Kick-off: eight-station tablet dissolution tester

Pharmaceutical quality laboratories must show how fast a tablet dissolves. We will build them an eight-station paddle tester with a powered lifting head and a warm water bath, plus a separate heater and pump box. We expect to sell 400 a year at a middle price.

We are a laboratory instrument maker. There is money for a few small tools but none for a large one, and two fitters assemble each machine with hand tools.

**Test conditions**
- USP <711>, apparatus 2: each shaft within 2 mm of its vessel's axis, blade 25 ± 2 mm above the vessel floor, medium at 37 ± 0.5 °C, speed within 4 %.
- 25 to 200 rpm, the same at all stations; allow 0.1 N m a paddle.
- Bought one-litre glass vessels: 101 mm bore, 106 mm outside, 168 mm deep inside, flange 130 mm across and 3.5 to 4.5 mm thick. They hold 500 to 900 ml.
- Samples are drawn by hand through a thin tube, fitted at three stations.
- The analyst must see the tablets during the test.
- Ready from 20 °C within 45 minutes.

**Handling and safety**
- With the head up, any vessel comes out upright past its neighbours. The head rises in 30 s or less.
- The head moves only while a key is held, even if the processor hangs. It must not press on a hand with more than 150 N, up or down.
- People will lift the machine by its head. It must survive that.
- Spilt water must not reach mains parts in the box. A stopped pump must not burn out the heater.

**Place**
- Bench area 1200 x 750 mm for tester, box and hoses, leads aside; 1050 mm under a shelf with the head up.
- 70 kg at most in all, dry.
- 230 V, from ordinary 10 A sockets.

## Design

**1. What has to be held, and how well**

Position rules the layout: 2 mm between shaft and vessel, 25 mm under the blade. The forces are small:
- Stirring takes 8 x 0.1 = 0.8 N m.
- Eight full litres of medium weigh 80 N, the bath water up to 170 N.
- The head will weigh about 230 N, or 250 N with its push tube (estimates).
- Lifted by its head, the tester hangs on the lift. 61 kg x 9.8 = 600 N, with head and box counted in, is on the safe side.

**2. Two rows of four**

At 140 mm pitch, 130 mm flanges stand 10 mm apart. One row of eight would be 7 x 140 + 130 = 1110 mm long and leave 90 mm of bench beside it, so the box would have to stand behind, out of easy reach. Two rows give a base of 660 x 460 mm, with the 200 mm wide box beside it.

**3. The bath carries no vessel**

Vessels hung from the bath would move whenever its warm plastic does. They hang instead in a 12 mm aluminium plate on four 20 mm posts. Posts and lift column stand in holes cut in one set-up after the base is welded. The radial plays from spindle to vessel add up to 0.05 + 0.05 + 0.1 + 0.15 + 0.4 = 0.75 mm.

The bath is clear acrylic, so the front row's tablets show. It stands on six rubber pads, 3 mm below the plate. Two sprung pegs hold each vessel down, because an empty one floats.

**4. Straight lift on two rods**

A hinged head would be simpler. But a blade 280 mm below and 155 mm ahead of a rear hinge moves 280 mm forward for every 155 mm it rises, and has only 13 mm beside it. So the head goes straight up.

Two hardened 25 mm rods stand behind the vessels. The carriage has four ball bearings, 82 mm apart on each rod.
- With the head's centre taken 160 mm ahead, the moment is 230 x 0.16 = 37 N m. That is 37 / 0.082 / 2 = 225 N a bearing.
- Rod stress is 18 400 N mm / 1534 mm³ = 12 MPa.
- Stiffness sets the diameter. Raised, the rods' bending lets the head's front droop about 0.7 mm (estimate); 16 mm rods would give six times that. With the head down, only 15 mm of rod is free below the lower bearings.
- The left guide floats until it is tightened on its rod, so the rods alone set the pitch.

The rods end inside a hump at the rear of the head, so nothing stands above the cover.

**5. Lift drive, and a hand in the way**

A 24 V gearmotor turns a Tr16 x 4 screw through 30 and 40 teeth: 300 x 30/40 x 4 = 900 mm/min, or 15 mm/s. The motor gives 1 N m at 1.8 A. At 0.94 A, less a tenth for the gears, that leaves 0.63 N m at the screw, which lifts about 350 N at a friction of 0.15 and 450 N at 0.10.

With the bridge's limit fixed there, the drive would stall with 100 to 200 N to spare, all of it on a hand over the head. A lower fixed limit might not lift on a stiff screw. So a trimmer on the main board sets the limit on each machine, to a gauged push of 75 N. The screw then gives 250 + 75 = 325 N, which takes 0.94 x 325 / 450 = 0.68 A at a friction of 0.10 and 0.94 x 325 / 350 = 0.87 A at 0.15.

Going down, a head that simply rests on the nut would put all its 230 N on a hand. A spring between push tube and head therefore bears 2.8 x (115 - 70) = 126 N, and the hand gets the other 104 N. The tube then sinks away and a seat switch stops the motor. By 5 mm of sinking the hand bears 118 N.

A 4 mm steel keeper in a notch of the tube ends this float at 8 mm. It also takes the lifted machine: 600 N on about 28 mm² is 21 MPa.

Each lift key is wired in series with its end switch, so releasing it stops the motor without the processor.

The screw only just locks itself at a friction of 0.10; with less, a raised head could creep down on a hand, or the base drop when the machine is lifted by its head. The lift motor therefore has a spring-applied brake, which only a held key frees, by the same wiring. Without any friction, 600 N would turn the screw with 600 x 4 / 6.28 = 382 N mm, which is 382 x 30/40 = 287 N mm at the motor's shaft. The brake holds 1 N m there.

**6. One motor for eight paddles**

Eight motors would need eight drivers and eight speeds to prove. One NEMA 23 stepper with an encoder drives two 60-tooth wheels from 20 teeth. Each wheel drives four spindles 1:1 through a second toothed belt. At 200 rpm the motor runs at 600 rpm and needs 0.8 / 3 = 0.27 N m plus losses. It holds 1.2 N m and should give 0.5 N m at that speed (estimate).

Each spindle runs in two sealed 6002 bearings, 60 mm between centres. The paddle shaft bottoms in the spindle, which fixes its depth, and a collet grips it.

**7. Water, heat and mains in one small box**

Warming 25 kg of water by 17 K with 1 kW takes 25 x 4190 x 17 / 1000 = 1780 s. At 10 l/min the water gains only 1.4 K in the heater. A magnetically coupled pump has no shaft seal to leak.

The heater's relay is fed through a flow switch. A manual-reset cut-out lies in series with the element. A sealed partition separates the water joints from the mains units; only the wet side has vents and drains. Besides the heater's sheathed element, the only mains part on the wet side is the cut-out, which is potted with its leads.

**8. Making 400 a year**

- Moulded, because the numbers pay for small tools: pegs (6400 a year), lids, centring rings and collets (3200 each). The keymat has a small tool too.
- Formed from sheet in low-cost hollow tools: bath, head cover, box fascia. They need draft and round corners.
- Laser-cut and folded: base, column covers, deck, the box's tray and cover.
- Milled from aluminium plate: chassis and vessel plate, so that the station holes of each come from one set-up.
- Turned: posts, spindles, housings, pulleys.
- Bought: vessels, bearings, rods, screw and nut, motors, belts, pump, heater, supplies, probes, fittings.

**9. Leads and hoses**

The electronics deck is also the belt guard, and most leads run tied on top of it. The lift motor's lead, with two cores for its brake, hangs in a loop in the column, 533 mm long where full stroke needs 520 mm. Hoses have 12 mm bore, with couplings between bath and box.

**10. Assembly and service**

1. Weld the base, cut its locating holes, fit the feet.
2. Build the column foot with screw, motor and rods; dowel and bolt it on.
3. Slide the guides down the rods; connect the leads inside the column; fit push tube, covers and cap.
4. Fit posts, plumbed bath, plate, vessels and pegs.
5. Build the chassis with spindles, their pulleys, lids and paddles. Lower it, drawing the column's leads up through its glands, bolt it to the carriage with the left upright last, then fit the keeper.
6. Fit the other pulleys, the motor and the belts, and tension these with the idler arms.
7. Fit deck, rear panel and the other leads; plug in the keys; lower the cover. Gauge the lift's push, pulling out the mains lead each time before raising the cover to turn the trimmer, and screw the cover down once it is 75 N.
8. Build and leak-test the box, then connect and prime it.

For service, the rear half of the column cover comes off with the head raised. The front half stands only 7.5 mm behind the vessel plate, so the plate has to come off first. Under the head cover, the deck lifts off six posts to reach the belts.

**11. Check against the brief**

- Shaft within 2 mm: plays take 0.75 mm; machining errors and runout come on top. To be gauged.
- Blade at 25 mm: nominal 25 mm, set by the stop bolts. To be gauged on each machine.
- 37 ± 0.5 °C: to be tested.
- 25 to 200 rpm, equal, within 4 %: the toothed ratio is exactly 3:1. Torque at 600 rpm to be tested.
- Vessels and volumes: met. The pegs take flanges of 3.5 to 4.5 mm, the rings' 106.8 mm bore takes the 106 mm glass, and 900 ml stands 129 mm deep in its 168 mm.
- Sampling: met. Three lids carry a sliding tube.
- Tablets visible: met for the front row, straight through the clear bath. The rear row shows only aslant, through gaps of 140 - 106 = 34 mm; whether that is enough must be tried with a full bath.
- Ready in 45 minutes: 30 minutes before losses and the medium's lag behind the bath, which has yet to be worked out. To be tested.
- Vessel out upright: at 320 mm lift the blades are at 459.5 mm, so a 170.5 mm vessel clears the 287 mm peg tops by 2 mm. The rods' bending takes up to 0.7 mm of that, and the base's and the glass's tolerance come on top. To be gauged; if together they take the 2 mm, the pegs and their screws, whose heads end only 0.5 mm below the peg tops, must be made lower.
- Rise in 30 s: met, 320 / 15 = 21 s.
- Held key: met by calculation. Releasing it stops the motor and shuts the brake without the processor, and the brake holds 1 N m where at most 0.29 N m is needed. To be tested.
- 150 N on a hand: down, about 118 N plus friction, to be tested. Up, 75 N as set on each machine. If the screw's 325 N then drifts by a fifth, the head still rises and a hand gets at most 325 x 1.2 - 250 = 140 N; whether friction stays within that is to be tested. A screw set at a friction of 0.15 that later falls to 0.10 would give 325 x 450 / 350 = 418 N, or 168 N on a hand: missed. Unless such a fall can be ruled out before release, the push needs a limiter that the screw's friction doesn't affect.
- Lifted by the head: the keeper and the lift motor's brake hold by calculation; the whole path is to be tested.
- Spills and stopped pump: provided for, to be tested.
- Bench: met, about 1090 x 580 mm of 1200 x 750 mm. Height: met, 912 mm at the upper stop, under 1050 mm.
- Mass: 61 kg estimated of 70 kg allowed, met.
- 230 V, 10 A: met; the box takes 4.5 A and the head 1 A.
- Tools: five small moulds and three forming tools; not costed. Until they are, it stays open whether the money covers them, above all the tool for the 630 mm long bath.
- Price and the two fitters' time: not costed; both are needed before release.
- Hand tools: not shown for the bearings, dowels and clinch nuts, which are pressed in; a hand press is to be tried on them.

Trade-offs I accept:
- There is no separate emergency stop. Releasing the key stops the lift, and the switch at the head's mains inlet cuts both its drives; whether that is enough stays open until the risk assessment.
- In still water the cut-out lags and opens near 70 °C (estimate).
- The collets take only our own 9.95 mm shafts.

design.py (build123d, millimetres) builds the pieces and their assembly, and ends with product, the parts list, where each made piece names the folder of its shop programs. Its other words: bodies: what moves as one, the first standing still; joins: how the copies of a body hold; joints: a tree, each at 0 in the pose drawn; stops: copies that meet at the end of a range; couples: gears, screws, belts and cables; followers: pushed along until they touch; springs: their two ends; cables: drawn only; order: each copy with the way it comes from, and how far; show: about six seconds of the product at work; carries: the load of its use; yearly: how many are made in a year; spec: the ratings, loads, sizes and flows of such a product; drives: what moves each axis; tools: tool points with their payload. Part 1 of 5:

FILE: design.py
"""Eight-station tablet dissolution tester with a powered head, and its heater and pump box."""

import math

from build123d import *


UP, DOWN, RIGHT, LEFT, BACK, FRONT = (0, 0, 1), (0, 0, -1), (1, 0, 0), (-1, 0, 0), (0, 1, 0), (0, -1, 0)
ON_FLOOR = (Align.CENTER, Align.CENTER, Align.MIN)
CUT = Mode.SUBTRACT
PITCH = {2: 0.4, 2.5: 0.45, 3: 0.5, 4: 0.7, 5: 0.8, 6: 1, 8: 1.25, 10: 1.5}
CLEAR = {2: 2.4, 2.5: 2.7, 3: 3.4, 4: 4.5, 5: 5.5, 6: 6.6, 8: 9}
CLINCH_HOLE = {3: 4.2, 4: 5.4}
PRESS = 0.01  # M7: a bearing's seat lies this far under size, and has a shoulder
BLIND = 8.2  # thread depth for a screw that goes in 7
DOWEL_D, DOWEL_L, DOWEL_SLIP, DOWEL_FLOAT = 5, 16, 5.02, 0.75
COUNTERBORE = {4: 8, 5: 10}
DRAFT = 1
LEAN = math.tan(math.radians(DRAFT))
BOARD_T = 1.6
GLUE_LINE = 0.1


def pairs(x, *ys):
    """Points left and right of the middle, at each y."""
    return [(side * x, y) for y in ys for side in (-1, 1)]


def corners(x, y, about=(0, 0)):
    return [(about[0] + a, about[1] + b) for a, b in pairs(x, -y, y)]


def circle_of(d, count, about=(0, 0), first=0):
    turns = [math.radians(first + 360 * k / count) for k in range(count)]
    return [(about[0] + d / 2 * math.cos(t), about[1] + d / 2 * math.sin(t)) for t in turns]


def level(points, z):
    return [(x, y, z) for x, y in points]


def in_column(points):
    return [(x, y + COLUMN_Y) for x, y in points]


# Stations: two rows of four; y = 0 lies between the rows
STATION_PITCH = 140
STATIONS = [((k - 1.5) * STATION_PITCH, row * STATION_PITCH / 2) for row in (-1, 1) for k in range(4)]

# Base
BASE_W, BASE_FRONT, BASE_REAR, BASE_TOP, BASE_H, BASE_T, BASE_WRAP = 660, -180, 280, 60, 30, 2.5, 14
RIB_L, RAIL_W, RAIL_T, RAIL_X, RIB_X, RIB_W, RIB_H, RIB_WALL, RIB_ACCESS, RIB_TOOL_WAY = 450, 30, 15, 305, 142, 30, 25, 2, 14, 9
RIB_Y, UNDER_BASE = (BASE_FRONT + BASE_REAR) / 2, BASE_TOP - BASE_T
BASE_WINDOW = (252, 68)  # under the column
FOOT_YS = (-130, 240)
PAD_D, PAD_H = 32, 22
PADS = [(x, y) for x in (-215, 0, 215) for y in (-88, 88)]

# Posts and vessel plate
POST_D, POST_X, POST_Y, POST_THREAD = 20, 310, 160, 17
# Vessel to spindle, radial play: column dowels 0.05, carriage 0.05, two post spigots 0.1, ring 0.15, vessel 0.4; 0.75 in all against 2 in USP <711>
SPIGOT_D, SPIGOT_PLAY, SPIGOT_BELOW, SPIGOT_ABOVE = 12, 0.1, 6.2, 8  # into reamed holes of base and plate
POSTS = corners(POST_X, POST_Y)
COLLAR_D, COLLAR_H, COLLAR_FLOOR, COLLAR_GROOVE = 28, 12, 4, (7, 8.1)
PLATE_W, PLATE_D, PLATE_TOP, PLATE_T, PLATE_LIP, PLATE_INSET, PLATE_CORNER, PLATE_EDGE, PLATE_HOLE = 660, 360, 277, 12, 7, 10, 5, 3, 114
POST_L = PLATE_TOP - PLATE_T - BASE_TOP - COLLAR_FLOOR
KNOB_D, KNOB_NECK, KNOB_H, KNOB_RIM, KNOB_STUD = 24, 17, 13, 6, 18
BATH_PROBE, BATH_PROBE_HOLE = (0, 118), 8
HOLDER_AT, HOLDER_D, HOLDER_BELOW, HOLDER_ABOVE, HOLDER_PROBE_X, HOLDER_SCREW_X = (336.5, 110), 32, 16, 12, 4, -10.5

# Vessel, paddle and lid to USP <711>, apparatus 2
VESSEL_BORE, VESSEL_WALL, VESSEL_DEPTH, VESSEL_FLANGE_D, VESSEL_FLANGE_T = 101, 2.5, 168, 130, 4
RING_T, RING_DEPTH = 1.5, 9
RIM_Z = PLATE_TOP + RING_T + VESSEL_FLANGE_T
PADDLE_GAP, SHAFT_D, BLADE_R, BLADE_H, BLADE_T, BLADE_DROP = 25, 10, 41.5, 19, 4, 35.8
PADDLE_Z = RIM_Z - VESSEL_DEPTH + PADDLE_GAP
LID_D, LID_CROWN, LID_H, LID_PORT_AT, LID_PORT_D, LID_PORT_Z, LID_SPIGOT = 112, 9, 24, 24, 8, 7, 4
LID_HOLE, LID_SEAT_D, LID_SEAT_Z, LID_RING, LID_RING_GAP = 12, 26, 6.5, (24, 9.7, 4), 2  # a ring on each shaft takes its lid up with the head
CANNULA_TIP, CANNULA_TOP = 201, 345  # the tip lies midway between the blade and the level of 900 ml; for 500 ml it slides 25 further down
PEG_D, PEG_H, PEG_CIRCLE, PEG_LUG = 15, 9.5, 146, 6
PEG_LIFT, PEG_RAMP, PEG_FLOOR, PEG_SPRING, PEG_PIN = 0.5, (3, 1.2), 2, 4.5, 5  # for flanges 3.5 to 4.5 thick
PEGS = [p for s in STATIONS for p in circle_of(PEG_CIRCLE, 2, s, 45)]

# Bath
BATH_Z, BATH_H, BATH_WALL = BASE_TOP + PAD_H, 180, 4.7
BATH_FLOOR, BATH_MOUTH, BATH_FLANGE, BATH_CORNER, BATH_KNEE, BATH_LIP = (536, 248), (596, 284), (630, 324), 24, 15, 5
BATH_PLAY, BATH_NOTCH_R = (1, 0.5), 8  # the flange's corners are notched round the posts, which place the bath; warm, it grows 0.7 by 0.4
PORT_X, PORT_HEIGHTS, PORT_HOLE, PORT_PAD_W, PORT_PAD_T, DRAIN_Y, DRAIN_HEIGHT = 237, (116, 44), 20.5, 40, 5, -85, 30
PORT_WAY = 29  # the inlet passes through the formed wall and seats on the flat pad, clear of the vessels
HOSE_D, HOSE_BORE, BARB_D, BARB_L, BARB_RIDGE, HOSE_GRIP, HOSE_LEAD = 18, 12, 12.5, 24, (13.5, 15), 22, 24
BULKHEAD_L, GASKET, NOZZLE_D, NOZZLE_H, NOZZLE_MOUTH = 17, 1.7, 18, 10, (11, 5)

# Column
COLUMN_Y, COLUMN_W, COLUMN_D, COLUMN_T, COLUMN_TOP, COLUMN_FLANGE = 225, 272, 75, 1.2, 410, 12
FOOT_W, FOOT_D, FOOT_T = 312, 100, 16
FOOT_TOP = BASE_TOP + FOOT_T
COLUMN_SCREWS = corners(100, 45)
CAP_W, CAP_D, CAP_H, CAP_REBATE = 286, 88, 15, 11
CAP_SCREWS = [(x, -CAP_D / 2, CAP_REBATE / 2) for x in (-125, 125)]

# Lift: two rods stand in the foot and reach up into the hump; the head's carriage runs on them inside the column
STROKE, SWITCHED_STROKE, LEAD = 325, 320, 4
ROD_D, ROD_X, ROD_L, ROD_HOLE, ROD_WAY = 25, 95, 515, 30, 34
SOCKET_H, SOCKET_DEPTH, SOCKET_FLANGE_T, SOCKET_PCD = 22, 16, 9, 48
ROD_TOP = BASE_TOP - SOCKET_DEPTH + ROD_L
ROD_CAP_D, ROD_CAP_H, ROD_CAP_CAM = 30, 10, (1.2, 2.4)
COLUMN_BOLTS, FOOT_DOWELS, FOOT_DOWEL_DEPTH, FOOT_THREAD = corners(RIB_X, 35), pairs(RIB_X, 0), 11, 11
BUSH_D, BUSH_L = 40, 59  # LM25UU
CARRIAGE_Z, UPRIGHT_X, UPRIGHT_T, UPRIGHT_W, UPRIGHT_BOLT_YS, UPRIGHT_DOWEL_YS = 86, 125, 10, 60, (-24, 0, 24), (-12, 12)
GUIDE_IN, GUIDE_OUT, GUIDE_FLOOR, GUIDE_SCREWS, GUIDE_DOWELS = 24, UPRIGHT_X - UPRIGHT_T / 2 - ROD_X, 5, pairs(22, 20, 126), [(22, 40), (-22, 106)]
BUSH_CAP_T, BUSH_CAP_HOLE, BUSH_CAP_SCREWS = 2, 26, corners(14, 24)
GUIDE_TOP = ROD_TOP - STROKE - BUSH_CAP_T
GUIDE_H = GUIDE_TOP - CARRIAGE_Z
BUSH_SPACER_L = GUIDE_H - GUIDE_FLOOR - 2 * BUSH_L
SLEEVE_W, SLEEVE_D, SLEEVE_T, SLEEVE_L, SLEEVE_TAB = 266, 68, 1, 338, (82, 115, 15)
SLEEVE_SCREWS = corners(105, 26)

# Lift drive: a geared screw in the foot raises a nut and its tube
SCREW_X, SCREW_L, THRUST_SEAT, LIFT_MOTOR_SEAT, LIFT_MOTOR_PCD = -22, 370, 11, 6, 35
MODULE, GEAR_TEETH, PINION_TEETH, GEAR_W, GEAR_HUB, BACKLASH = 1.5, 40, 30, 10, 10, 0.1
GEAR_Z, LIFT_MOTOR_X = BASE_TOP - GEAR_W - GEAR_HUB, SCREW_X + MODULE * (GEAR_TEETH + PINION_TEETH) / 2
SCREW_BEARING, GEAR_CLIP = (10, 26, 8), (8, 16, 1)  # 6000-2Z, DIN 6799
GUARD_W, GUARD_D, GUARD_H, GUARD_T, GUARD_FLANGE, GUARD_SCREWS = 118, 70, 23, 1.2, 15, [(0, -44), (0, 44)]
NUT_Z, NUT_H, NUT_FLANGE, NUT_SPIGOT = 90, 20, 6, 22
LOOP_AT, LOOP_R, LOOP_Z, GLANDS = (58, -24), 19.5, 115, pairs(58, -24)
CABLE_POST, CABLE_POST_AT, CABLE_POST_SCREW_X, JUNCTION_X, JUNCTION_Z, JUNCTION_HOLES, CLIP_Z, CLIP_OFFSET = (20, 10, 270), (55, 23), 5.5, -6, 324, 30, 288, 7

# The head rests on the tube; a spring bears 130 N of its 230 N. What holds it up with the other 100 N lets the tube sink away,
#   and the seat switch stops the motor after about 3: so do a finger, a vessel and the stop bolts.
# A keeper in a notch of the tube ends that float. Lifted by its head, the machine hangs on the screw, its clip and its bearing; the lift motor's brake keeps the screw from turning
TUBE_D, TUBE_BORE, TUBE_THREAD, TUBE_FLATS, TUBE_STUD, TUBE_SLOT, TUBE_SLOT_R, FLOAT = 28, 18, 25, 24, 37, (24.4, 28.8), 5.5, 8
TUBE_LEAD_IN, NOTCH_DEPTH, KEEPER_L, KEEPER_W, KEEPER_T, KEEPER_PLAY, KEEPER_HOLES = 1.5, 2, 24, 26, 4, 0.3, [(10, -7), (10, 7)]
TUBE_CAM_AT, TUBE_CAM_DEPTH, TUBE_CAM_R = 16, 2, 8  # the cam frees the seat switch wherever the tube stands in its slot
SPRING_D, SPRING_WIRE, SPRING_COILS, SPRING_FREE, SPRING_L, SPRING_COLLAR = 36, 3, 8, 115, 70, (48, 15)
SWITCH_T, SWITCH_HOLES, PLUNGER_AT, PLUNGER_TIP, SWITCH_TRAVEL, OVERTRAVEL = 6.4, 9.5, -6, 11.6, 1.4, 0.8  # the cams pass the plungers sideways; a switch trips after 0.5
CAM_Z = 7  # the upper switch's plunger above its bush cap

# Head
HEAD_W, HEAD_FRONT, HEAD_REAR, HEAD_Z, HEAD_H, HEAD_BEVEL, HEAD_WALL, HEAD_EDGE = 496, -156, 275, 416, 114, 21, 3.2, 5
HUMP_H, HUMP_FOOT_W, HUMP_TOP_W, HUMP_FOOT_Y, HUMP_TOP_Y = 57, 302, 240, 192, 210
FASCIA_Z, FASCIA_CHIN, RECESS, RECESS_DEPTH, RECESS_CORNER, OVERLAY_T = 56, 37, (454, 64), 1.2, 5, 0.5
FILM_T, FILM_FREE = 0.2, 1.5  # one unbroken film covers keys, lamps and display; its spacer leaves it free round each key
FASCIA = Plane((0, HEAD_FRONT + FASCIA_Z * LEAN, FASCIA_Z), RIGHT, (0, -1, LEAN))
DISPLAY_AT, DISPLAY_WINDOW, DISPLAY_HOLES = (-112, 6), (72, 25), (37.5, 15.5)
LAMPS, LAMP_HOLE = [(-193, 26 - 9.5 * k) for k in range(5)], 3.2
KEYS = [  # middle, width, height
    *[(x, y, 15, 10) for x in (-51, -30, -9) for y in (16, 1)],
    (-51, -14, 15, 10), (-19.5, -14, 36, 10), (-136, -18, 14, 9), (-88, -18, 14, 9), (27, 11, 24, 12), (27, -9, 24, 12), (65, 1, 17, 43),
]
KEY_CORNER, KEY_GAP, KEY_H, KEYMAT_T = 2, 0.4, 3.8, 1.5
TACTS = [key[:2] for key in KEYS[:-1]] + [(KEYS[-1][0], KEYS[-1][1] + dy) for dy in (-14, 14)]
TACT_H, LAMP_L, DISPLAY_STAND = 9.5, 14.5, 5
BOSS_D, BOSS_L, BOSS_PILOT = 10, 11.3, 2.3
KEY_BOSS_D, KEY_BOSS_HEAD, KEY_BOSS_PLAY, KEY_BOSS_PILOT = 7, (9, 1), 0.1, 10  # the key board hangs on the routed recess, so the formed wall's thickness doesn't reach the keys
KEY_BOSS_L = KEY_H - OVERLAY_T + KEYMAT_T + TACT_H
KEY_BOARD, KEY_BOARD_PLUG = (-205, 90, -31, 31), (-168, 0)
KEY_BOARD_HOLES = [(-200, -25), (-168, 26), (-112, -27), (-66, 26.5), (12, -26), (45, 26.5), (84, -25)]
CHASSIS_TOP, CHASSIS_T, CHASSIS_W, CHASSIS_FRONT, CHASSIS_REAR = 430, 12, 482, -130, 271
CHASSIS_Z = CHASSIS_TOP - CHASSIS_T
CHIN_W, CHIN_T, CHIN_REAR, CHIN_SCREWS = CHASSIS_W, 1.2, -106, pairs(80, -118)
WALL_PLAY = 3  # the formed wall may be this much thicker at its rim: chassis, chin strip and rear panel leave it room, and its screws stand in slots
BLOCK, BLOCK_L, BLOCK_HOLE, BLOCK_YS, PANEL_BLOCK_Z = 20, 18, 12, (-116, 200), 511


def wall_x(z):
    """The inside of the head's side wall at that height."""
    return HEAD_W / 2 - HEAD_WALL - (z - HEAD_Z) * LEAN


COVER_SCREWS = pairs(wall_x(CHASSIS_TOP + BLOCK / 2) - BLOCK_HOLE, *BLOCK_YS)

# Rear panel; places are x and height
PANEL_T, PANEL_GAP, STRIP_T = 1.5, 2, 2
STRIP_SCREWS = [(x, CHASSIS_Z + CHASSIS_T / 2) for x in (-235, -165, 165, 235)]
PANEL_SCREWS = pairs(wall_x(PANEL_BLOCK_Z) - BLOCK_HOLE, PANEL_BLOCK_Z)
INLET_AT, INLET_WINDOW, INLET_SCREW_X = (203, 485), (27.5, 47.5), 20  # IEC 60320 C14 with switch and fuse
ROUND_SOCKETS, ROUND_HOLE = [(-50 - 27 * k, 556) for k in range(3)], 16.2  # GX16
LINK_PINS, VESSEL_PINS, BATH_PINS = 3, 5, 4  # no plug fits another's socket
SADDLES, EARTH_AT, LOCK_T = [(-43, 529), (-68, 513)], (-229, 438), 0.5
PORT_AT, PORT_WINDOW, PORT_LAP = (-178, 484), (82, 68), 4
DSUB, DSUB_WINDOW_H = {9: (30.8, 25, 17, 20.5), 25: (53, 47.04, 39, 42.5)}, 11.4  # IEC 60807-3: flange, screw pitch, shell, rear-mount cut-out
DSUBS = [(25, 30, -1, 90), (25, -7, -27, 0), (9, -5, 15, 0), (9, -5, -7, 0)]  # pins, place on the port plate, turn
JACK_AT = (-32, 16)

# Spindle cartridge, heights from the chassis top
HOUSING_D, HOUSING_BOTTOM, HOUSING_LIP, HOUSING_FLANGE_D, HOUSING_FLANGE_T, HOUSING_PCD, BEARING_CAP_T = 40, -66, 4, 58, 7, 49, 2
HOUSING_STEP, HOUSING_SEAT = 0.25, CHASSIS_T + 1  # the painted length is thinner than the bare seat, and passes the chassis
SPINDLE_D, BEARING_D, BEARING_W, WAVE_T = 15, 32, 9, 0.7  # 6002-2RS
LOWER_BEARING = HOUSING_BOTTOM + HOUSING_LIP
SPACER_L = HOUSING_FLANGE_T - LOWER_BEARING - 2 * BEARING_W
NECK_D, NECK_Z, CHUCK_D, CHUCK_TOP, CHUCK_L, CHUCK_THREAD = 19.5, -71, 23, -73, 13, 7
NOSE_Z, CONE_D, CONE_SLOPE, CHUCK_DEPTH, CHUCK_BORE = -79, 12.4, math.tan(math.radians(15)), 40, 10.5
COLLET_D, COLLET_BORE, COLLET_TOP, COLLET_KNEE, COLLET_FOOT, SLIT_W = 13, 9.9, 3, -4, -5, 1  # from the spindle's nose
SHAFT_L = CHASSIS_TOP + NOSE_Z + CHUCK_DEPTH - PADDLE_Z

# Belt drive, HTD 5M, 9 wide, heights from the chassis top
BELT_PITCH, BELT_W, BELT_LINE, BELT_BACK, TEETH_L, RIM_T = 5, 9, 0.57, 1.13, 11, 1.5
GROOVE_DEPTH, GROOVE_R, GROOVE_FLANK, GROOVE_TIP = 2.2, 1.6, math.radians(6), 0.5  # ISO 13050 H5M
SPINDLE_TEETH, CLUSTER_TEETH, MOTOR_TEETH = 24, 60, 20
LOW_TEETH, HIGH_TEETH, SET_SCREW_Z, FLAT_DEPTH = 21.5, 36.5, 15.5, 0.7
SPINDLE_TOP, CLUSTER_TOP, CLUSTER_SEAT = LOW_TEETH + TEETH_L, 50, 48
CLUSTERS, MOTOR_AT = pairs(STATION_PITCH, 122), (0, 238)
IDLER_D, IDLER_L, SMALL_BEARING = 28, 13, (8, 22, 7)  # 608-2Z
IDLERS = [  # place, the way its arm points, its belt's height
    (-62.6, 0, 180, LOW_TEETH), (62.6, 0, 0, LOW_TEETH), (-30, 193, -90, HIGH_TEETH), (30, 193, -90, HIGH_TEETH), (0, 75, 90, HIGH_TEETH),
]
ARM_T, ARM_W, ARM_L, ARM_SCREWS, ARM_PLAY, ARM_SLOT, IDLER_BEARING = 12, 20, 54, (24, 40), 5, 6, 2
ARM_HOLES = [(x + s * math.cos(math.radians(a)), y + s * math.sin(math.radians(a))) for x, y, a, _ in IDLERS for s in ARM_SCREWS]
BRACKET_T, BRACKET_H, BRACKET_W, BRACKET_D, BRACKET_FEET, BRACKET_SCREWS = 4, 62, 86, 56, 128, (57, 18)
NEMA_HOLES, NEMA_PILOT = 47.14, 38.1  # NEMA 23

# Electronics deck. It steps up over the motor belt and folds down before the spindle belts, so that no lead can reach the drive
DECK_T, DECK_POST_H, DECK_POSTS, GUARD_POSTS = 2, 45, pairs(STATION_PITCH, -104, 33), pairs(180, 178)
DECK_FRONT, DECK_SKIRT, DECK_STEP_Y, DECK_RISE, DECK_REAR = -118, 44, 46, 15, 213
DECK_PLAN = [(222, DECK_FRONT - 1), (222, -98, 3), (236, -98, 5), (236, 186, 5), (72, 186, 3), (72, DECK_REAR, 4), (47, DECK_REAR, 4), (47, 203, 3)]  # its right half
DECK_TOP = CHASSIS_TOP + DECK_POST_H + DECK_T
TIE_Z, TIE_BORE, KEY_TIE, SEAT_CLIP_AT = 15, 11, (-115, -101), (-14, 258.5)
DECK_TIES = {"ports": (-200, 150), "ports front": (-200, 70), "bath": (-150, 150), "sockets": (-72, 150), "switches": (-48, 150), "motors": (58, 150), "mains": (212, 150), "mains front": (212, 70)}
SUPPLY_AT, SUPPLY_HOLES, DRIVER_AT, DRIVER_HOLES = (125, -30), 78, (-4, -36), 112
MAIN_AT, MAIN_SIZE, MAIN_STAND = (-135, -35), (140, 110), 6
MAIN_HOLES = corners(MAIN_SIZE[0] / 2 - 5, MAIN_SIZE[1] / 2 - 5)
MAIN_PLUGS = {"supply": (52, 49), "lift": (36, 49), "upper": (21, 49), "seat": (11, 49), "encoder": (-5, 49), "heater": (-21, 49), "bath": (-34, 49), "vessel": (-50, 49),
              "ports": (-62, 0), "keys": (-25, -47), "driver": (63, -17)}

# Heater box; x from its middle
BOX_X, BOX_W, BOX_FRONT, BOX_SEAM, BOX_REAR, BOX_BOTTOM, BOX_TOP, BOX_T = 655, 200, -128, -92, 225, 18, 128, 1.2
BOX_FACE, BOX_BEVEL, BOX_WALL, BOX_EDGE, BOX_RECESS, BOX_RECESS_DEPTH = (37, 113), 15, 2.2, 5, (184, 60), 0.6
BOX_PANEL = Plane((0, BOX_FRONT, sum(BOX_FACE) / 2), RIGHT, FRONT)
ROCKERS, ROCKER_WINDOW, BOX_LAMPS = [(31, 0), (67, 0)], (22.4, 28.4), [(-20, 11), (-20, -11)]
BOX_BOARD, BOX_BOARD_HOLES = (-85, 5, -26, 26), corners(40, 21, (-40, 0))
BOX_PLUGS = {"supply": (-66, 14), "signal": (-44, 14), "pump": (-68, -14), "flow": (-54, -14), "relay": (-40, -14)}  # five families of plug, so that none fits another's header
BOX_FLOOR, TRAY_FRONT, TRAY_SIDE = PAD_H + BOX_T, -110, 21
BOX_FEET, BOX_SIDE_SCREWS, BOX_SIDE_Z, BOX_BLOCK_Y = pairs(70, -74, 195), (-60, 190), 34, -101
BOX_FLANGE, BOX_TOP_SCREW, SEAM_GAP = 17, (41, 216), 0.4
LAP_T, LAP_REACH, TAPE_W, LAP_TAPE, PARTITION_TAPE = 1.5, 12, 10, 2, 3  # a lap with a foam tape lies under the seam of fascia and cover
BOX_BLOCK_X = BOX_W / 2 - BOX_WALL - (BOX_SEAM - BOX_BLOCK_Y) * LEAN - GLUE_LINE
BOX_INLET, BOX_SOCKET, BOX_EARTH, COVER_EARTH = (-62, 92), (-62, 45), (-84, 150), (130, 112)
BOX_VENTS, BOX_DRAINS = [(y, 100) for y in range(-30, 40, 10)], [(x, y) for x in (-22, -2, 18, 38) for y in (-20, 40, 192)]
MANIFOLD_X, MANIFOLD_W, MANIFOLD_D, MANIFOLD_Z, MANIFOLD_H = 53, 150, 60, 50, 72
WELL_XS, WELL_D, WELL_DEPTH, WELL_SEAL = (20, 87), 44, 65, 48
WELL_COVER, WELL_SCREWS, WELL_CAP_D, WELL_CAP_H, WELL_CAP_THREAD = (66, 56, 8), corners(26, 21), 34, 8, 9
MOUNT_T, MOUNT_SPAN, MOUNT_SCREWS, BARB_WAY = 1.5, (-18, 122, 52, 120), [(114, 62), (114, 104)], 24  # the plate on the manifold's front
WELL_Y, MANIFOLD_SCREWS = BOX_REAR + MOUNT_T + MANIFOLD_D / 2, [(-12, 62), (-12, 104), (53, 62), (53, 104)]
WATER_Z, PUMP_X, PUMP_Y, PUMP_HOLES, CHAMBER_X = 68, 20, 148, corners(22, 18, (0, -42)), 74
CHAMBER_D, CHAMBER_WALL, CHAMBER_Y, CHAMBER_L, CHAMBER_CAP, CHAMBER_SPIGOT, NIPPLE_AT, CUT_OUT_AT = 42.4, 2, -25, 131, 12, 2, 25, 55
PUMP_INLET, PUMP_OUTLET, PUMP_ELBOW = 16, 42, 12
INLET_RISE, OUTLET_RISE, OUTLET_BORE = 9, 15, 9  # the outlet's bore reaches over the chamber's crown, so all air goes on to the second well
END_BLOCK, END_OVER, END_THREAD = (46, 50, 20), 12.5, 11
NIPPLE_WAY = Vector(PUMP_X - PUMP_OUTLET - CHAMBER_X, 0, INLET_RISE).normalized()
CHAMBER_Z = WATER_Z - INLET_RISE
OUTLET_Z = CHAMBER_Z + OUTLET_RISE
# The cut-out's probe stands in the water, 3.5 from the element. In still water it lags some 8 s, and opens at about 70 C
CUT_OUT_WAY, CUT_OUT_BOSS, CUT_OUT_HOLE, CUT_OUT_SEAT, CUT_OUT_TIP = Vector(-1, 0, 1).normalized(), (18, 12), 16, 30.5, 13
NIPPLE_D, NIPPLE_L, SADDLE_L, SADDLE_W, SADDLE_T, SADDLE_HOLES = 14, 10, 60, 32, 4, (-14, 14)

# A partition shuts the water's joints off from the mains, whose units hang on its dry side, clear of the floor; places on it are -y and height.
# It is sealed to the tray by a bead, which also pots the leads in its grommets, and to cover and heater by foam.
# Vents and drains open the wet bay only; the dry bay's 9 W leave through its steel walls, at some 12 K
WET_X, WET_Y, PARTITION_GAP, PARTITION_FLANGE, PARTITION_TAB, HEATER_WAY, BEAD = -36, -50.5, 2, 16, (84, 120), 34, 5
PARTITION_FEET, PARTITION_SCREWS, GROMMETS, GROMMET_HOLE = [(-45, -25), (-45, 190)], [(-27, 92), (-27, 112)], [(0, 112), (60, 112)], 12
RELAY_AT, RELAY_HOLES, BOX_SUPPLY_AT, BOX_SUPPLY_HOLES, PARTITION_EARTH = (10, 75), 44, (-95, 75), 55, (-172, 62)


# ---------------------------------------------------------------- features


def outline(points, plane=Plane.XY):
    """A sketch through corners (u, v) or (u, v, radius)."""
    with BuildSketch() as sketch:
        with BuildLine():
            Polyline(*[p[:2] for p in points], close=True)
        make_face()
        for u, v, radius in (p for p in points if len(p) == 3):
            fillet(sketch.vertices().sort_by_distance((u, v, 0))[0], radius)
    return sketch.sketch.moved(plane.location)


def turned(*points):
    """Revolves a half section of (radius, z) about Z."""
    revolve(outline(points, Plane.XZ), Axis.Z)


def fold(path, t, plane, width, r=None):
    """Sheet bent along a path, inside radius r or t; the metal lies left of the path, width / 2 to each side of the plane."""
    spots, r = [Vector(*p) for p in path], r or t
    ways = [(b - a).normalized() for a, b in zip(spots, spots[1:])]
    near, far = [], []
    for spot, before, after in zip(spots, ways[:1] + ways, ways + ways[-1:]):
        turn, side = before.cross(after).Z, Vector(-before.Y - after.Y, before.X + after.X) / (1 + before.dot(after))
        radii = [(), ()] if abs(turn) < 1e-6 else [(r + t,), (r,)] if turn > 0 else [(r,), (r + t,)]
        near.append((spot.X, spot.Y, *radii[0]))
        far.append((spot.X + side.X * t, spot.Y + side.Y * t, *radii[1]))
    extrude(outline(near + far[::-1], plane), width / 2, both=True)


def slab(x0, x1, y0, y1, z0, z1, mode=Mode.ADD):
    with Locations(((x0 + x1) / 2, (y0 + y1) / 2, (z0 + z1) / 2)):
        Box(abs(x1 - x0), abs(y1 - y0), abs(z1 - z0), mode=mode)


def facing(points, way):
    """Places at the points, with their z along the way."""
    return [Plane(tuple(p), z_dir=way).location for p in points]


def rounds(d, points, length, way=UP, mode=Mode.ADD):
    with Locations(*facing(points, way)):
        Cylinder(d / 2, length, align=ON_FLOOR, mode=mode)


def drilled(d, points, depth, way=DOWN):
    rounds(d, points, depth, way, CUT)


def tapped(d, points, depth, way=DOWN, pitch=None):
    """Blind threads; the core hole runs on for two pitches."""
    pitch = pitch or PITCH[d]
    drilled(d, points, depth, way)
    drilled(round(d - pitch, 1), points, depth + 2 * pitch, way)


def sunk(d, points, depth, way=DOWN):
    """Clearance holes for ISO 10642 heads."""
    drilled(CLEAR[d], points, depth, way)
    with Locations(*facing(points, way)):
        Cone(1.12 * d, CLEAR[d] / 2, 1.12 * d - CLEAR[d] / 2, align=ON_FLOOR, mode=CUT)


def counterbored(d, points, depth, head, way=DOWN):
    """Clearance holes for ISO 4762 heads."""
    drilled(CLEAR[d], points, depth, way)
    drilled(COUNTERBORE[d], points, head, way)


def wall_slots(points):
    """A sketch of slots for M4 screws, which run inward from the points."""
    with BuildSketch() as sketch:
        with Locations(*[(x - math.copysign(WALL_PLAY / 2, x), y) for x, y in points]):
            SlotCenterToCenter(WALL_PLAY, 5)
    return sketch.sketch


def dowel_slots(points):
    """A sketch of slots that hold their dowels in y and let them float in x."""
    with BuildSketch() as sketch:
        with Locations(*points):
            SlotCenterToCenter(2 * DOWEL_FLOAT, DOWEL_SLIP)
    return sketch.sketch


def hexagon(flats, z0, z1, mode=Mode.ADD):
    with BuildSketch(Plane.XY.offset(z0)) as sketch:
        RegularPolygon(flats / 2, 6, major_radius=False)
    extrude(sketch.sketch, z1 - z0, mode=mode)


def rounded(boxes, radius, plane=Plane.XY, grow=0):
    """A sketch of rounded rectangles (u, v, width, height)."""
    with BuildSketch(plane) as sketch:
        for u, v, w, h in boxes:
            with Locations((u, v)):
                RectangleRounded(w + 2 * grow, h + 2 * grow, radius + grow)
    return sketch.sketch


def spanning(x0, x1, y0, y1):
    return [((x0 + x1) / 2, (y0 + y1) / 2, x1 - x0, y1 - y0)]


def on(plane, points, height=0):
    return [plane.from_local_coords((u, v, height)) for u, v in points]


def barb(z):
    """The outside of a barb for 12 mm hose, from its root at z upward; the clip sits behind its ridge."""
    r, (ridge, at) = BARB_D / 2, BARB_RIDGE
    return [(r, z), (r, z + at), (ridge / 2, z + at), (ridge / 2, z + at + 1), (r - 0.7, z + BARB_L)]


def bush(d, bore, length, edge=0.3):
    with BuildPart() as part:
        turned((bore / 2, 0), (d / 2 - edge, 0), (d / 2, edge), (d / 2, length - edge), (d / 2 - edge, length), (bore / 2, length))
    return part.part


def washer(d, bore, t):
    with BuildPart() as part:
        turned((bore / 2, 0), (d / 2, 0), (d / 2, t), (bore / 2, t))
    return part.part


# ---------------------------------------------------------------- base, bath and vessel plate


def make_base_tray():
    half, bend = BASE_W / 2, 2 * BASE_T
    with BuildPart() as tray:
        fold([(BASE_REAR, -BASE_H), (BASE_REAR, 0), (BASE_FRONT, 0), (BASE_FRONT, -BASE_H)], BASE_T, Plane.YZ, BASE_W - 2 * bend)
        fold([(half, -BASE_H), (half, 0), (-half, 0), (-half, -BASE_H)], BASE_T, Plane.XZ.offset(-RIB_Y), BASE_REAR - BASE_FRONT - 2 * bend)
        # The long skirts wrap round the corners; their butt seams and the notches over them are left to the welder
        for x, y, wrap in ((-half, BASE_FRONT, BASE_WRAP), (half, BASE_REAR, -BASE_WRAP)):
            for side in (-half, half - BASE_T):
                slab(side, side + BASE_T, y, y + wrap + math.copysign(0.4, wrap), -BASE_H, -bend - 0.2, CUT)
            fold([(x, y + wrap), (x, y), (-x, y), (-x, y + wrap)], BASE_T, Plane.XY.offset((-BASE_H - bend - 0.6) / 2), BASE_H - bend - 0.6)
        drilled(SPIGOT_D, level(POSTS, 0), BASE_T)
        # The right dowel's hole places the column and the left one's slot squares it; both are cut with the posts' holes, after welding
        drilled(DOWEL_SLIP, level(in_column(FOOT_DOWELS[1:]), 0), BASE_T)
        extrude(dowel_slots(in_column(FOOT_DOWELS[:1])), -BASE_T, mode=CUT)
        drilled(CLEAR[6], level(PADS + in_column(COLUMN_BOLTS), 0), BASE_T)
        drilled(CLEAR[3], level(in_column(GUARD_SCREWS), 0), BASE_T)
        extrude(rounded([(0, COLUMN_Y, *BASE_WINDOW)], 5), -BASE_T, mode=CUT)
    return tray.part


def rail_holes(side):
    """The posts' and the feet's places on the rail of that side."""
    return [(side * (POST_X - RAIL_X), y - RIB_Y, 0) for y in (-POST_Y, POST_Y)], [(0, y - RIB_Y, 0) for y in FOOT_YS]


def make_base_rail():
    """The right rail; turned over, it is the left one."""
    posts, feet = rail_holes(1)
    with BuildPart() as rail:
        slab(-RAIL_W / 2, RAIL_W / 2, -RIB_L / 2, RIB_L / 2, -RAIL_T, 0)
        drilled(CLEAR[8], posts, RAIL_T)
        drilled(10, feet, RAIL_T)  # M10
    return rail.part


RIB_HOLES, RIB_DOWEL = [(0, COLUMN_Y - RIB_Y + y) for x, y in COLUMN_BOLTS if x > 0], (0, COLUMN_Y - RIB_Y)


def make_base_rib():
    with BuildPart() as rib:
        with BuildSketch(Plane.XZ):
            RectangleRounded(RIB_W, RIB_H, 2 * RIB_WALL)
            RectangleRounded(RIB_W - 2 * RIB_WALL, RIB_H - 2 * RIB_WALL, RIB_WALL, mode=CUT)
        extrude(amount=RIB_L / 2, both=True)
        drilled(CLEAR[6], level(RIB_HOLES, RIB_H / 2), RIB_WALL)
        drilled(RIB_TOOL_WAY, level([RIB_DOWEL], RIB_H / 2), RIB_WALL)
        drilled(RIB_ACCESS, level(RIB_HOLES, -RIB_H / 2), RIB_WALL, UP)
    return rib.part


def make_post():
    r, spigot, low, high = POST_D / 2, (SPIGOT_D - SPIGOT_PLAY) / 2, -SPIGOT_BELOW, POST_L + SPIGOT_ABOVE
    with BuildPart() as post:
        turned((0, low), (spigot - 0.4, low), (spigot, low + 0.4), (spigot, 0), (r - 0.5, 0), (r, 0.5), (r, POST_L - 0.5), (r - 0.5, POST_L), (spigot, POST_L), (spigot, high - 0.8), (spigot - 0.8, high), (0, high))
        tapped(8, [(0, 0, low)], POST_THREAD, UP)
        tapped(8, [(0, 0, high)], POST_THREAD)
    return post.part


def make_post_collar():
    r, seat, bore, (low, high) = COLLAR_D / 2, POST_D / 2 + 0.2, SPIGOT_D / 2 + 0.25, COLLAR_GROOVE
    with BuildPart() as collar:
        turned((bore, 0), (r, 0), (r, low), (r - 0.5, low), (r - 0.5, high), (r, high), (r, COLLAR_H, 2), (seat + 0.4, COLLAR_H), (seat, COLLAR_H - 0.4), (seat, COLLAR_FLOOR), (bore, COLLAR_FLOOR))
    return collar.part


def make_vessel_plate():
    with BuildPart() as plate:
        extrude(rounded([(0, 0, PLATE_W, PLATE_D)], PLATE_CORNER), -PLATE_LIP)
        fillet(plate.edges().group_by(Axis.Z)[-1], PLATE_EDGE)
        extrude(rounded([(0, 0, PLATE_W - 2 * PLATE_INSET, PLATE_D - 2 * PLATE_INSET)], PLATE_CORNER), -PLATE_T)
        drilled(PLATE_HOLE, level(STATIONS, 0), PLATE_T)
        drilled(SPIGOT_D, level(POSTS, 0), PLATE_T)
        drilled(BATH_PROBE_HOLE, level([BATH_PROBE], 0), PLATE_T)
        tapped(4, level(PEGS, 0), BLIND)
    return plate.part


def make_plate_knob():
    r, neck, waist = KNOB_D / 2, KNOB_NECK / 2, KNOB_H - KNOB_RIM
    with BuildPart() as knob:
        turned((0, -KNOB_STUD), (3.2, -KNOB_STUD), (4, 0.8 - KNOB_STUD), (4, -3), (3.1, -3), (3.1, 0), (neck, 0), (neck, waist - 2), (r, waist + 1), (r, KNOB_H, 2), (0, KNOB_H))  # M8
    return knob.part


def bath_section(z, wall):
    sizes = [a + (b - a) * z / BATH_H - 2 * wall * math.hypot(1, (b - a) / 2 / BATH_H) for a, b in zip(BATH_FLOOR, BATH_MOUTH)]
    return rounded([(0, 0, *sizes)], BATH_CORNER - wall, Plane.XY.offset(z))


def bath_tub(wall=0.0, top=BATH_H):
    """The tub's outside, or with a wall the room in it."""
    with BuildPart() as tub:
        loft([bath_section(z, wall) for z in (wall, top)], ruled=True)
        fillet(tub.edges().group_by(Axis.Z)[0], BATH_KNEE - wall)
    return tub.part


def bath_wall(way, along, height):
    """A plane on the outside of the rear (BACK) or right wall; its z points out."""
    k = 0 if way == RIGHT else 1
    slope = (BATH_MOUTH[k] - BATH_FLOOR[k]) / 2 / BATH_H
    out = BATH_FLOOR[k] / 2 + slope * height
    return Plane((out, along, height) if k == 0 else (along, out, height), BACK if k == 0 else LEFT, (way[0], way[1], -slope))


BATH_PORTS = [*[bath_wall(BACK, PORT_X, h) for h in PORT_HEIGHTS], bath_wall(RIGHT, DRAIN_Y, DRAIN_HEIGHT)]  # inlet, outlet, drain
BATH_HOLES = (PORT_WAY, PORT_HOLE, PORT_HOLE)  # the outlet stands beside the bath's corner: it seals on the wall, and clamps the pad to it
PORT_SPAN = (BATH_PORTS[0].origin - BATH_PORTS[1].origin).length


def bath_notches():
    x, y = POST_X - POST_D / 2 - BATH_PLAY[0], POST_Y - POST_D / 2 - BATH_PLAY[1]
    return rounded([(*at, 2 * POST_D, 2 * POST_D) for at in corners(x + POST_D, y + POST_D)], BATH_NOTCH_R, Plane.XY.offset(BATH_H))


def make_bath():
    with BuildPart() as bath:
        add(bath_tub())
        slab(-BATH_FLANGE[0] / 2, BATH_FLANGE[0] / 2, -BATH_FLANGE[1] / 2, BATH_FLANGE[1] / 2, BATH_H - BATH_WALL, BATH_H)
        add(bath_tub(BATH_WALL, BATH_H + 1), mode=CUT)
        fillet(bath.faces().sort_by(Axis.Z)[-1].inner_wires()[0].edges(), BATH_LIP)
        extrude(bath_notches(), -BATH_WALL, mode=CUT)
        for port, d in zip(BATH_PORTS, BATH_HOLES):
            drilled(d, [port.origin + port.z_dir], BATH_WALL + 2, -port.z_dir)
    return bath.part


def make_port_pad():
    with BuildPart() as pad:
        with BuildSketch():
            with Locations((0, PORT_SPAN / 2)):
                SlotCenterToCenter(PORT_SPAN, PORT_PAD_W, rotation=90)
            with Locations((0, 0), (0, PORT_SPAN)):
                Circle(PORT_HOLE / 2, mode=CUT)
        extrude(amount=PORT_PAD_T)
    return pad.part


NOZZLE_MOUTH_Z = -GASKET - 2.1 - NOZZLE_MOUTH[1] / 2


def make_inlet_nozzle():
    """Turns the warm water along the wall and away from the nearest vessel, so that it runs round the whole bath. z = 0 is the inside of the port pad."""
    r, floor, flange = NOZZLE_D / 2, NOZZLE_MOUTH_Z - NOZZLE_MOUTH[1] / 2, -GASKET - 2
    with BuildPart() as nozzle:
        turned((0, -NOZZLE_H), (r, -NOZZLE_H, 3), (r, flange), (14, flange), (14, -GASKET), (9.1, -GASKET), (9.1, 1.3), (10, 1.3), (10, BULKHEAD_L - 1), (9, BULKHEAD_L),  # M20 x 1.5
               *barb(BULKHEAD_L), (4.5, BULKHEAD_L + BARB_L), (4.5, floor), (0, floor))
        with BuildSketch(Plane.YZ):
            with Locations((0, NOZZLE_MOUTH_Z)):
                SlotOverall(*NOZZLE_MOUTH)
        extrude(amount=-NOZZLE_D, mode=CUT)
    return nozzle.part


def make_centring_ring():
    bore, seat, rim = VESSEL_BORE / 2 + VESSEL_WALL + 0.4, PLATE_HOLE / 2 - 0.15, VESSEL_FLANGE_D / 2 - 1
    with BuildPart() as ring:
        turned((bore, -RING_DEPTH), (seat - 0.6, -RING_DEPTH), (seat - 0.15, 1 - RING_DEPTH), (seat, 0), (rim, 0), (rim - 0.05, RING_T), (bore + 0.7, RING_T), (bore + 0.2, RING_T - 0.8))
    return ring.part


PEG_UNDER = RING_T + VESSEL_FLANGE_T - PEG_LIFT


def make_vessel_peg():
    """Turned by hand, the ramp of its lug climbs the vessel's flange against a spring; a quarter turn frees the vessel."""
    (run, rise), r = PEG_RAMP, PEG_D / 2
    lug = lambda z, d: Plane.XY.offset(z) * Pos(-PEG_LUG / 2, 0) * SlotCenterToCenter(PEG_LUG, d, mode=Mode.PRIVATE)
    foot, rim = lug(PEG_UNDER, PEG_D - 2 * run), lug(PEG_UNDER + rise, PEG_D)
    with BuildPart() as peg:
        turned((0, 0), (r - 0.15, 0), (r, PEG_UNDER + rise), (0, PEG_UNDER + rise))
        extrude(rim, PEG_H - PEG_UNDER - rise, taper=2)
        loft([foot, rim], ruled=True)
        revolve(outline([(0, 0), (PEG_PIN / 2 + 0.15, 0), (PEG_PIN / 2 + 0.15, PEG_FLOOR), (4.7, PEG_FLOOR), (4.9, PEG_H), (0, PEG_H)], Plane.XZ), Axis.Z, mode=CUT)
    return peg.part


LID_UNDERSIDE = [(LID_HOLE / 2, LID_SEAT_Z), (LID_SEAT_D / 2, LID_SEAT_Z), (47.4, 1), (47.6, -LID_SPIGOT), (48.4, -LID_SPIGOT), (49.9, -1.2), (50.1, 0), (LID_D / 2, 0)]
LID_FUNNEL = [(10.5, LID_H), (LID_HOLE / 2 + 0.5, 18), LID_UNDERSIDE[0]]


def make_lid():
    """It stays on its shaft, at any angle; the cone of its spigot leads it back into the vessel."""
    ports = [(LID_PORT_AT, side * LID_PORT_AT) for side in (-1, 1)]
    with BuildPart() as lid:
        turned(*LID_UNDERSIDE, (LID_D / 2 - 0.1, 2), (11.5, LID_CROWN), (10, 11), (10, 17), (13, 22), (13, LID_H), *LID_FUNNEL[:2])
        with Locations(*level(ports, 4.3)):
            Cone(7, 6.8, LID_PORT_Z - 4.3, align=ON_FLOOR)
        with Locations(*level(ports, 1)):
            Cone(LID_PORT_D / 2, LID_PORT_D / 2 + 0.15, LID_PORT_Z, align=ON_FLOOR, mode=CUT)
    return lid.part


def make_probe_holder():
    """Clips over the plate's lip and parks the vessel probe."""
    r = HOLDER_D / 2
    with BuildPart() as holder:
        turned((0, -HOLDER_BELOW), (r, -HOLDER_BELOW), (r, HOLDER_ABOVE, 2), (0, HOLDER_ABOVE))
        slab(-r, PLATE_W / 2 - HOLDER_AT[0], -r, r, -PLATE_LIP - 0.3, 0, CUT)
        drilled(3.4, [(HOLDER_PROBE_X, 0, HOLDER_ABOVE)], HOLDER_ABOVE + HOLDER_BELOW)
        drilled(4, [(HOLDER_SCREW_X, 0, -HOLDER_BELOW)], HOLDER_BELOW - 1, UP)  # M4
    return holder.part


# ---------------------------------------------------------------- column and lift


RODS, SCREW_AT, LIFT_MOTOR_AT = pairs(ROD_X, 0), (SCREW_X, 0), (LIFT_MOTOR_X, 0)
SOCKET_SCREWS = [p for rod in RODS for p in circle_of(SOCKET_PCD, 4, rod, 45)]
LIFT_MOTOR_SCREWS, STOPS = circle_of(LIFT_MOTOR_PCD, 4, LIFT_MOTOR_AT, 45), pairs(UPRIGHT_X, 0)
CABLE_POST_SCREWS, CABLE_POST_HEAD = [(CABLE_POST_AT[0] + x, CABLE_POST_AT[1]) for x, _ in pairs(CABLE_POST_SCREW_X, 0)], 7


def make_column_foot():
    """Carries the rods, the screw's bearings and the motor; two dowels set it on the base."""
    with BuildPart() as foot:
        Box(FOOT_W, FOOT_D, FOOT_T, align=ON_FLOOR)
        drilled(ROD_D, level(RODS, FOOT_T), FOOT_T)
        chamfer([e for wire in foot.faces().sort_by(Axis.Z)[-1].inner_wires() for e in wire.edges()], 0.5)
        drilled(SCREW_BEARING[1] - PRESS, level([SCREW_AT], 0), SCREW_BEARING[2], UP)
        drilled(18, level([SCREW_AT], 0), FOOT_T, UP)
        drilled(24.3, level([SCREW_AT], FOOT_T), FOOT_T - THRUST_SEAT)  # 51100
        drilled(43, level([LIFT_MOTOR_AT], FOOT_T), FOOT_T - LIFT_MOTOR_SEAT)
        drilled(25.1, level([LIFT_MOTOR_AT], FOOT_T), FOOT_T)
        drilled(CLEAR[4], level(LIFT_MOTOR_SCREWS, 0), LIFT_MOTOR_SEAT, UP)
        drilled(6, level(STOPS, FOOT_T), FOOT_T)  # M6
        drilled(DOWEL_D, level(FOOT_DOWELS, 0), FOOT_DOWEL_DEPTH, UP)
        counterbored(4, level(CABLE_POST_SCREWS, 0), FOOT_T, CABLE_POST_HEAD, UP)
        tapped(6, level(COLUMN_BOLTS, 0), FOOT_THREAD, UP)
        tapped(5, level(SOCKET_SCREWS, 0), BLIND, UP)
        tapped(3, level(GUARD_SCREWS, 0), BLIND, UP)
        tapped(3, level(COLUMN_SCREWS, FOOT_T), BLIND)
    return foot.part

def make_gear_guard():
    """z = 0 is the underside of the base."""
    x, y, relief = GUARD_W / 2, GUARD_D / 2, 2 * (GUARD_T + 0.5)
    with BuildPart() as guard:
        fold([(y + GUARD_FLANGE, 0), (y, 0), (y, -GUARD_H), (-y, -GUARD_H), (-y, 0), (-y - GUARD_FLANGE, 0)], GUARD_T, Plane.YZ, GUARD_W - relief)
        fold([(x, 0), (x, -GUARD_H), (-x, -GUARD_H), (-x, 0)], GUARD_T, Plane.XZ, GUARD_D - relief)
        drilled(CLEAR[3], level(GUARD_SCREWS, 0), GUARD_T)
    return guard.part


UPRIGHT_L, UPRIGHT_HEAD, FRAME_THREAD = CHASSIS_Z - CARRIAGE_Z, 5.5, 14.5


def make_upright():
    """Hangs from the chassis, and stands on its stop bolt when the head is down."""
    with BuildPart() as upright:
        Box(UPRIGHT_T, UPRIGHT_W, UPRIGHT_L, align=ON_FLOOR)
        counterbored(5, [(UPRIGHT_T / 2, y, z) for y, z in GUIDE_SCREWS], UPRIGHT_T, UPRIGHT_HEAD, LEFT)
        drilled(DOWEL_SLIP, [(UPRIGHT_T / 2, y, z) for y, z in GUIDE_DOWELS], UPRIGHT_T, LEFT)
        tapped(5, [(0, y, UPRIGHT_L) for y in UPRIGHT_BOLT_YS], FRAME_THREAD)
        drilled(DOWEL_D, [(0, y, UPRIGHT_L) for y in UPRIGHT_DOWEL_YS], DOWEL_L / 2)
    return upright.part


def make_guide_block():
    with BuildPart() as block:
        slab(-GUIDE_IN, GUIDE_OUT, -UPRIGHT_W / 2, UPRIGHT_W / 2, 0, GUIDE_H)
        drilled(BUSH_D, [(0, 0, GUIDE_H)], GUIDE_H - GUIDE_FLOOR)
        drilled(ROD_HOLE, [(0, 0, GUIDE_H)], GUIDE_H)
        chamfer(block.faces().sort_by(Axis.Z)[-1].inner_wires()[0].edges(), 0.6)
        tapped(4, level(BUSH_CAP_SCREWS, GUIDE_H), BLIND)
        tapped(5, [(GUIDE_OUT, y, z) for y, z in GUIDE_SCREWS], 13, LEFT)
        drilled(DOWEL_D, [(GUIDE_OUT, y, z) for y, z in GUIDE_DOWELS], DOWEL_L / 2, LEFT)
    return block.part


def make_bush_spacer():
    return bush(BUSH_D - 0.3, 34, BUSH_SPACER_L)


EAR_SWITCH = Plane((-ROD_CAP_D / 2 - PLUNGER_TIP, 0, BUSH_CAP_T + CAM_Z - PLUNGER_AT), UP, RIGHT)
EAR_SCREWS = [EAR_SWITCH.from_local_coords((x, 0, 0)) + Vector(0, SWITCH_T / 2, 0) for x, _ in pairs(SWITCH_HOLES / 2, 0)]


def make_bush_cap():
    """Shuts the bearings in and meets the rod cap at the top of the stroke; the left one's ear carries the upper switch."""
    y, face, ear = UPRIGHT_W / 2, SWITCH_T / 2, (-32, -21)
    with BuildPart() as cap:
        extrude(outline([(GUIDE_OUT, -y, 2), (GUIDE_OUT, y, 2), (-19, y, 2), (-19, -2), (ear[0], -2), (ear[0], -14, 2), (-19, -y, 2)]), BUSH_CAP_T, UP)
        fold([(-5, 0), (face + BUSH_CAP_T, 0), (face + BUSH_CAP_T, 25)], BUSH_CAP_T, Plane.YZ.offset(sum(ear) / 2), ear[1] - ear[0])
        drilled(BUSH_CAP_HOLE, [(0, 0, 0)], BUSH_CAP_T, UP)
        drilled(CLEAR[4], level(BUSH_CAP_SCREWS, 0), BUSH_CAP_T, UP)
        drilled(2, EAR_SCREWS, BUSH_CAP_T, BACK)  # M2
    return cap.part


def make_rod_cap():
    """Its cone is the cam of the upper switch."""
    r, (run, rise) = ROD_CAP_D / 2, ROD_CAP_CAM
    with BuildPart() as cap:
        turned((4.1, 0), (r - run, 0), (r, rise), (r, ROD_CAP_H - 0.8), (r - 0.8, ROD_CAP_H), (4.1, ROD_CAP_H))
    return cap.part


JUNCTION_SCREWS = [(JUNCTION_X, JUNCTION_Z - FOOT_TOP + side * JUNCTION_HOLES / 2) for side in (-1, 1)]
CLIP_SCREW = (LOOP_AT[0] - CLIP_OFFSET - CABLE_POST_AT[0], CLIP_Z - FOOT_TOP)


def make_cable_post():
    """Holds the fixed end of the motor's loop above half the stroke. It stands on a milled end, 6 from the carriage and 5 from the sleeve."""
    w, d, h = CABLE_POST
    with BuildPart() as post:
        Box(w, d, h, align=ON_FLOOR)
        tapped(4, level(pairs(CABLE_POST_SCREW_X, 0), 0), BLIND, UP)
        drilled(3, [(x, -d / 2, z) for x, z in [*JUNCTION_SCREWS, CLIP_SCREW]], d, BACK)  # M3
    return post.part


def gear_teeth(teeth):
    """Involute teeth, 20 degrees, one on +x."""
    r, pressure = MODULE * teeth / 2, math.radians(20)
    base, root, tip = r * math.cos(pressure), r - 1.25 * MODULE, r + MODULE
    involute = lambda radius: math.tan(a := math.acos(min(base / radius, 1))) - a
    half = lambda radius: (math.pi * MODULE - BACKLASH) / (4 * r) + involute(r) - involute(radius)
    with BuildSketch() as sketch:
        with BuildLine():
            for k in range(teeth):
                at = lambda radius, side, n=k: (radius * math.cos(a := 2 * math.pi * n / teeth + side * half(radius)), radius * math.sin(a))
                ThreePointArc(at(root, -1), at(r, -1), at(tip, -1))
                Line(at(tip, -1), at(tip, 1))
                ThreePointArc(at(tip, 1), at(r, 1), at(root, 1))
                Line(at(root, 1), at(root, -1, k + 1))
        make_face()
    return sketch.sketch


GEAR_HUB_D, GEAR_SCREW_Z = 22, GEAR_W + 4.5


def spur_gear(teeth, bore, boss):
    with BuildPart() as gear:
        extrude(gear_teeth(teeth), GEAR_W, UP)
        rounds(GEAR_HUB_D, [(0, 0, GEAR_W)], GEAR_HUB - 1)
        if boss:
            rounds(boss, [(0, 0, GEAR_W)], GEAR_HUB)
        drilled(bore, [(0, 0, 0)], GEAR_W + GEAR_HUB, UP)
        drilled(4, [(0, 0, GEAR_SCREW_Z)], GEAR_HUB_D, FRONT)  # M4
    return gear.part


def make_lift_gear():
    return spur_gear(GEAR_TEETH, 10, 14.5)


def make_lift_pinion():
    return spur_gear(PINION_TEETH, 8, None)


TUBE_L = CHASSIS_Z - NUT_Z - NUT_H
TUBE_CAM_KNEE = TUBE_L + TUBE_CAM_AT + math.sqrt(TUBE_CAM_R ** 2 - (TUBE_CAM_R - TUBE_CAM_DEPTH) ** 2)
NOTCH = (TUBE_L + CHASSIS_T - KEEPER_PLAY, TUBE_L + CHASSIS_T + KEEPER_T + FLOAT)


def make_push_tube():
    """The chassis rests on the shoulders of its flats, which keep the nut from turning; the run-out of the third flat is the seat switch's cam."""
    r, top = TUBE_D / 2, TUBE_L + TUBE_STUD
    floor, flat = r - TUBE_CAM_DEPTH, TUBE_FLATS / 2
    with BuildPart() as tube:
        turned((TUBE_BORE / 2, 0), (r, 0), (r, top), (TUBE_BORE / 2, top))
        tapped(22, [(0, 0, 0)], TUBE_THREAD, UP, 1.5)
        for side in (-1, 1):
            side_view = [(flat, TUBE_L), (TUBE_D, TUBE_L), (TUBE_D, top), (flat - TUBE_LEAD_IN, top), (flat, top - TUBE_LEAD_IN)]
            extrude(outline([(side * x, z) for x, z in side_view], Plane.XZ), r, both=True, mode=CUT)
        slab(flat - NOTCH_DEPTH, TUBE_D, -r, r, *NOTCH, CUT)
        slab(-r, r, floor, TUBE_D, TUBE_CAM_KNEE, top, CUT)
        drilled(2 * TUBE_CAM_R, [(-r, floor + TUBE_CAM_R, TUBE_CAM_KNEE)], TUBE_D, RIGHT)
    return tube.part


def make_keeper():
    """x = 0 is the edge that stands in the push tube's notch."""
    with BuildPart() as keeper:
        extrude(rounded(spanning(0, KEEPER_L, -KEEPER_W / 2, KEEPER_W / 2), 2), KEEPER_T)
        drilled(CLEAR[4], level(KEEPER_HOLES, KEEPER_T), KEEPER_T)
    return keeper.part


def make_lift_spring():
    return washer(SPRING_D, SPRING_D - 2 * SPRING_WIRE, SPRING_L)


def make_rod_socket():
    r, bore = HOUSING_FLANGE_D / 2, ROD_D / 2
    with BuildPart() as socket:
        turned((bore + 0.6, 0), (r - 0.5, 0), (r, 0.5), (r, SOCKET_FLANGE_T), (19, SOCKET_FLANGE_T), (19, SOCKET_H - 1), (18, SOCKET_H), (CLEAR[8] / 2, SOCKET_H), (CLEAR[8] / 2, SOCKET_DEPTH), (bore, SOCKET_DEPTH), (bore, 0.6))
        drilled(CLEAR[5], level(circle_of(SOCKET_PCD, 4, first=45), SOCKET_FLANGE_T), SOCKET_FLANGE_T)
    return socket.part


def make_column_cover():
    """The rear half; the front half is the same piece."""
    x, y, h, bend = COLUMN_W / 2, COLUMN_D / 2, COLUMN_TOP - FOOT_TOP, 2 * COLUMN_T
    with BuildPart() as cover:
        fold([(x, 0), (x, y), (-x, y), (-x, 0)], COLUMN_T, Plane.XY.offset((h + bend + 1) / 2), h - bend - 1)
        fold([(y - COLUMN_T, 10), (y - COLUMN_T, 0), (y + COLUMN_FLANGE, 0)], COLUMN_T, Plane.YZ, COLUMN_W - 2 * bend - 2)
        drilled(CLEAR[3], level(COLUMN_SCREWS[2:], 0), COLUMN_T, UP)
    return cover.part


def make_column_cap():
    """Two set screws clamp the cover's halves in it. Slid up the raised sleeve, it lets either half come off."""
    with BuildPart() as cap:
        extrude(rounded([(0, 0, CAP_W, CAP_D)], 4), CAP_H)
        extrude(rounded([(0, 0, COLUMN_W, COLUMN_D)], 2.5, grow=0.2), CAP_REBATE, mode=CUT)
        extrude(rounded([(0, 0, SLEEVE_W, SLEEVE_D)], 2.2, grow=0.6), CAP_H, mode=CUT)
        drilled(3, CAP_SCREWS, CAP_D / 2, BACK)  # M3
    return cap.part


def make_column_sleeve():
    """Half of the inner cover, which rises with the head."""
    x, y, bend, (inner, outer, reach) = SLEEVE_W / 2, SLEEVE_D / 2, 2 * SLEEVE_T, SLEEVE_TAB
    with BuildPart() as sleeve:
        fold([(x, 0), (x, y), (-x, y), (-x, 0)], SLEEVE_T, Plane.XY.offset(-(SLEEVE_L + bend + 1) / 2), SLEEVE_L - bend - 1)
        for side in (-1, 1):
            fold([(y, -10), (y, 0), (y - reach, 0)], SLEEVE_T, Plane.YZ.offset(side * (inner + outer) / 2), outer - inner)
        drilled(CLINCH_HOLE[3], level(SLEEVE_SCREWS[2:], 0), SLEEVE_T)
    return sleeve.part
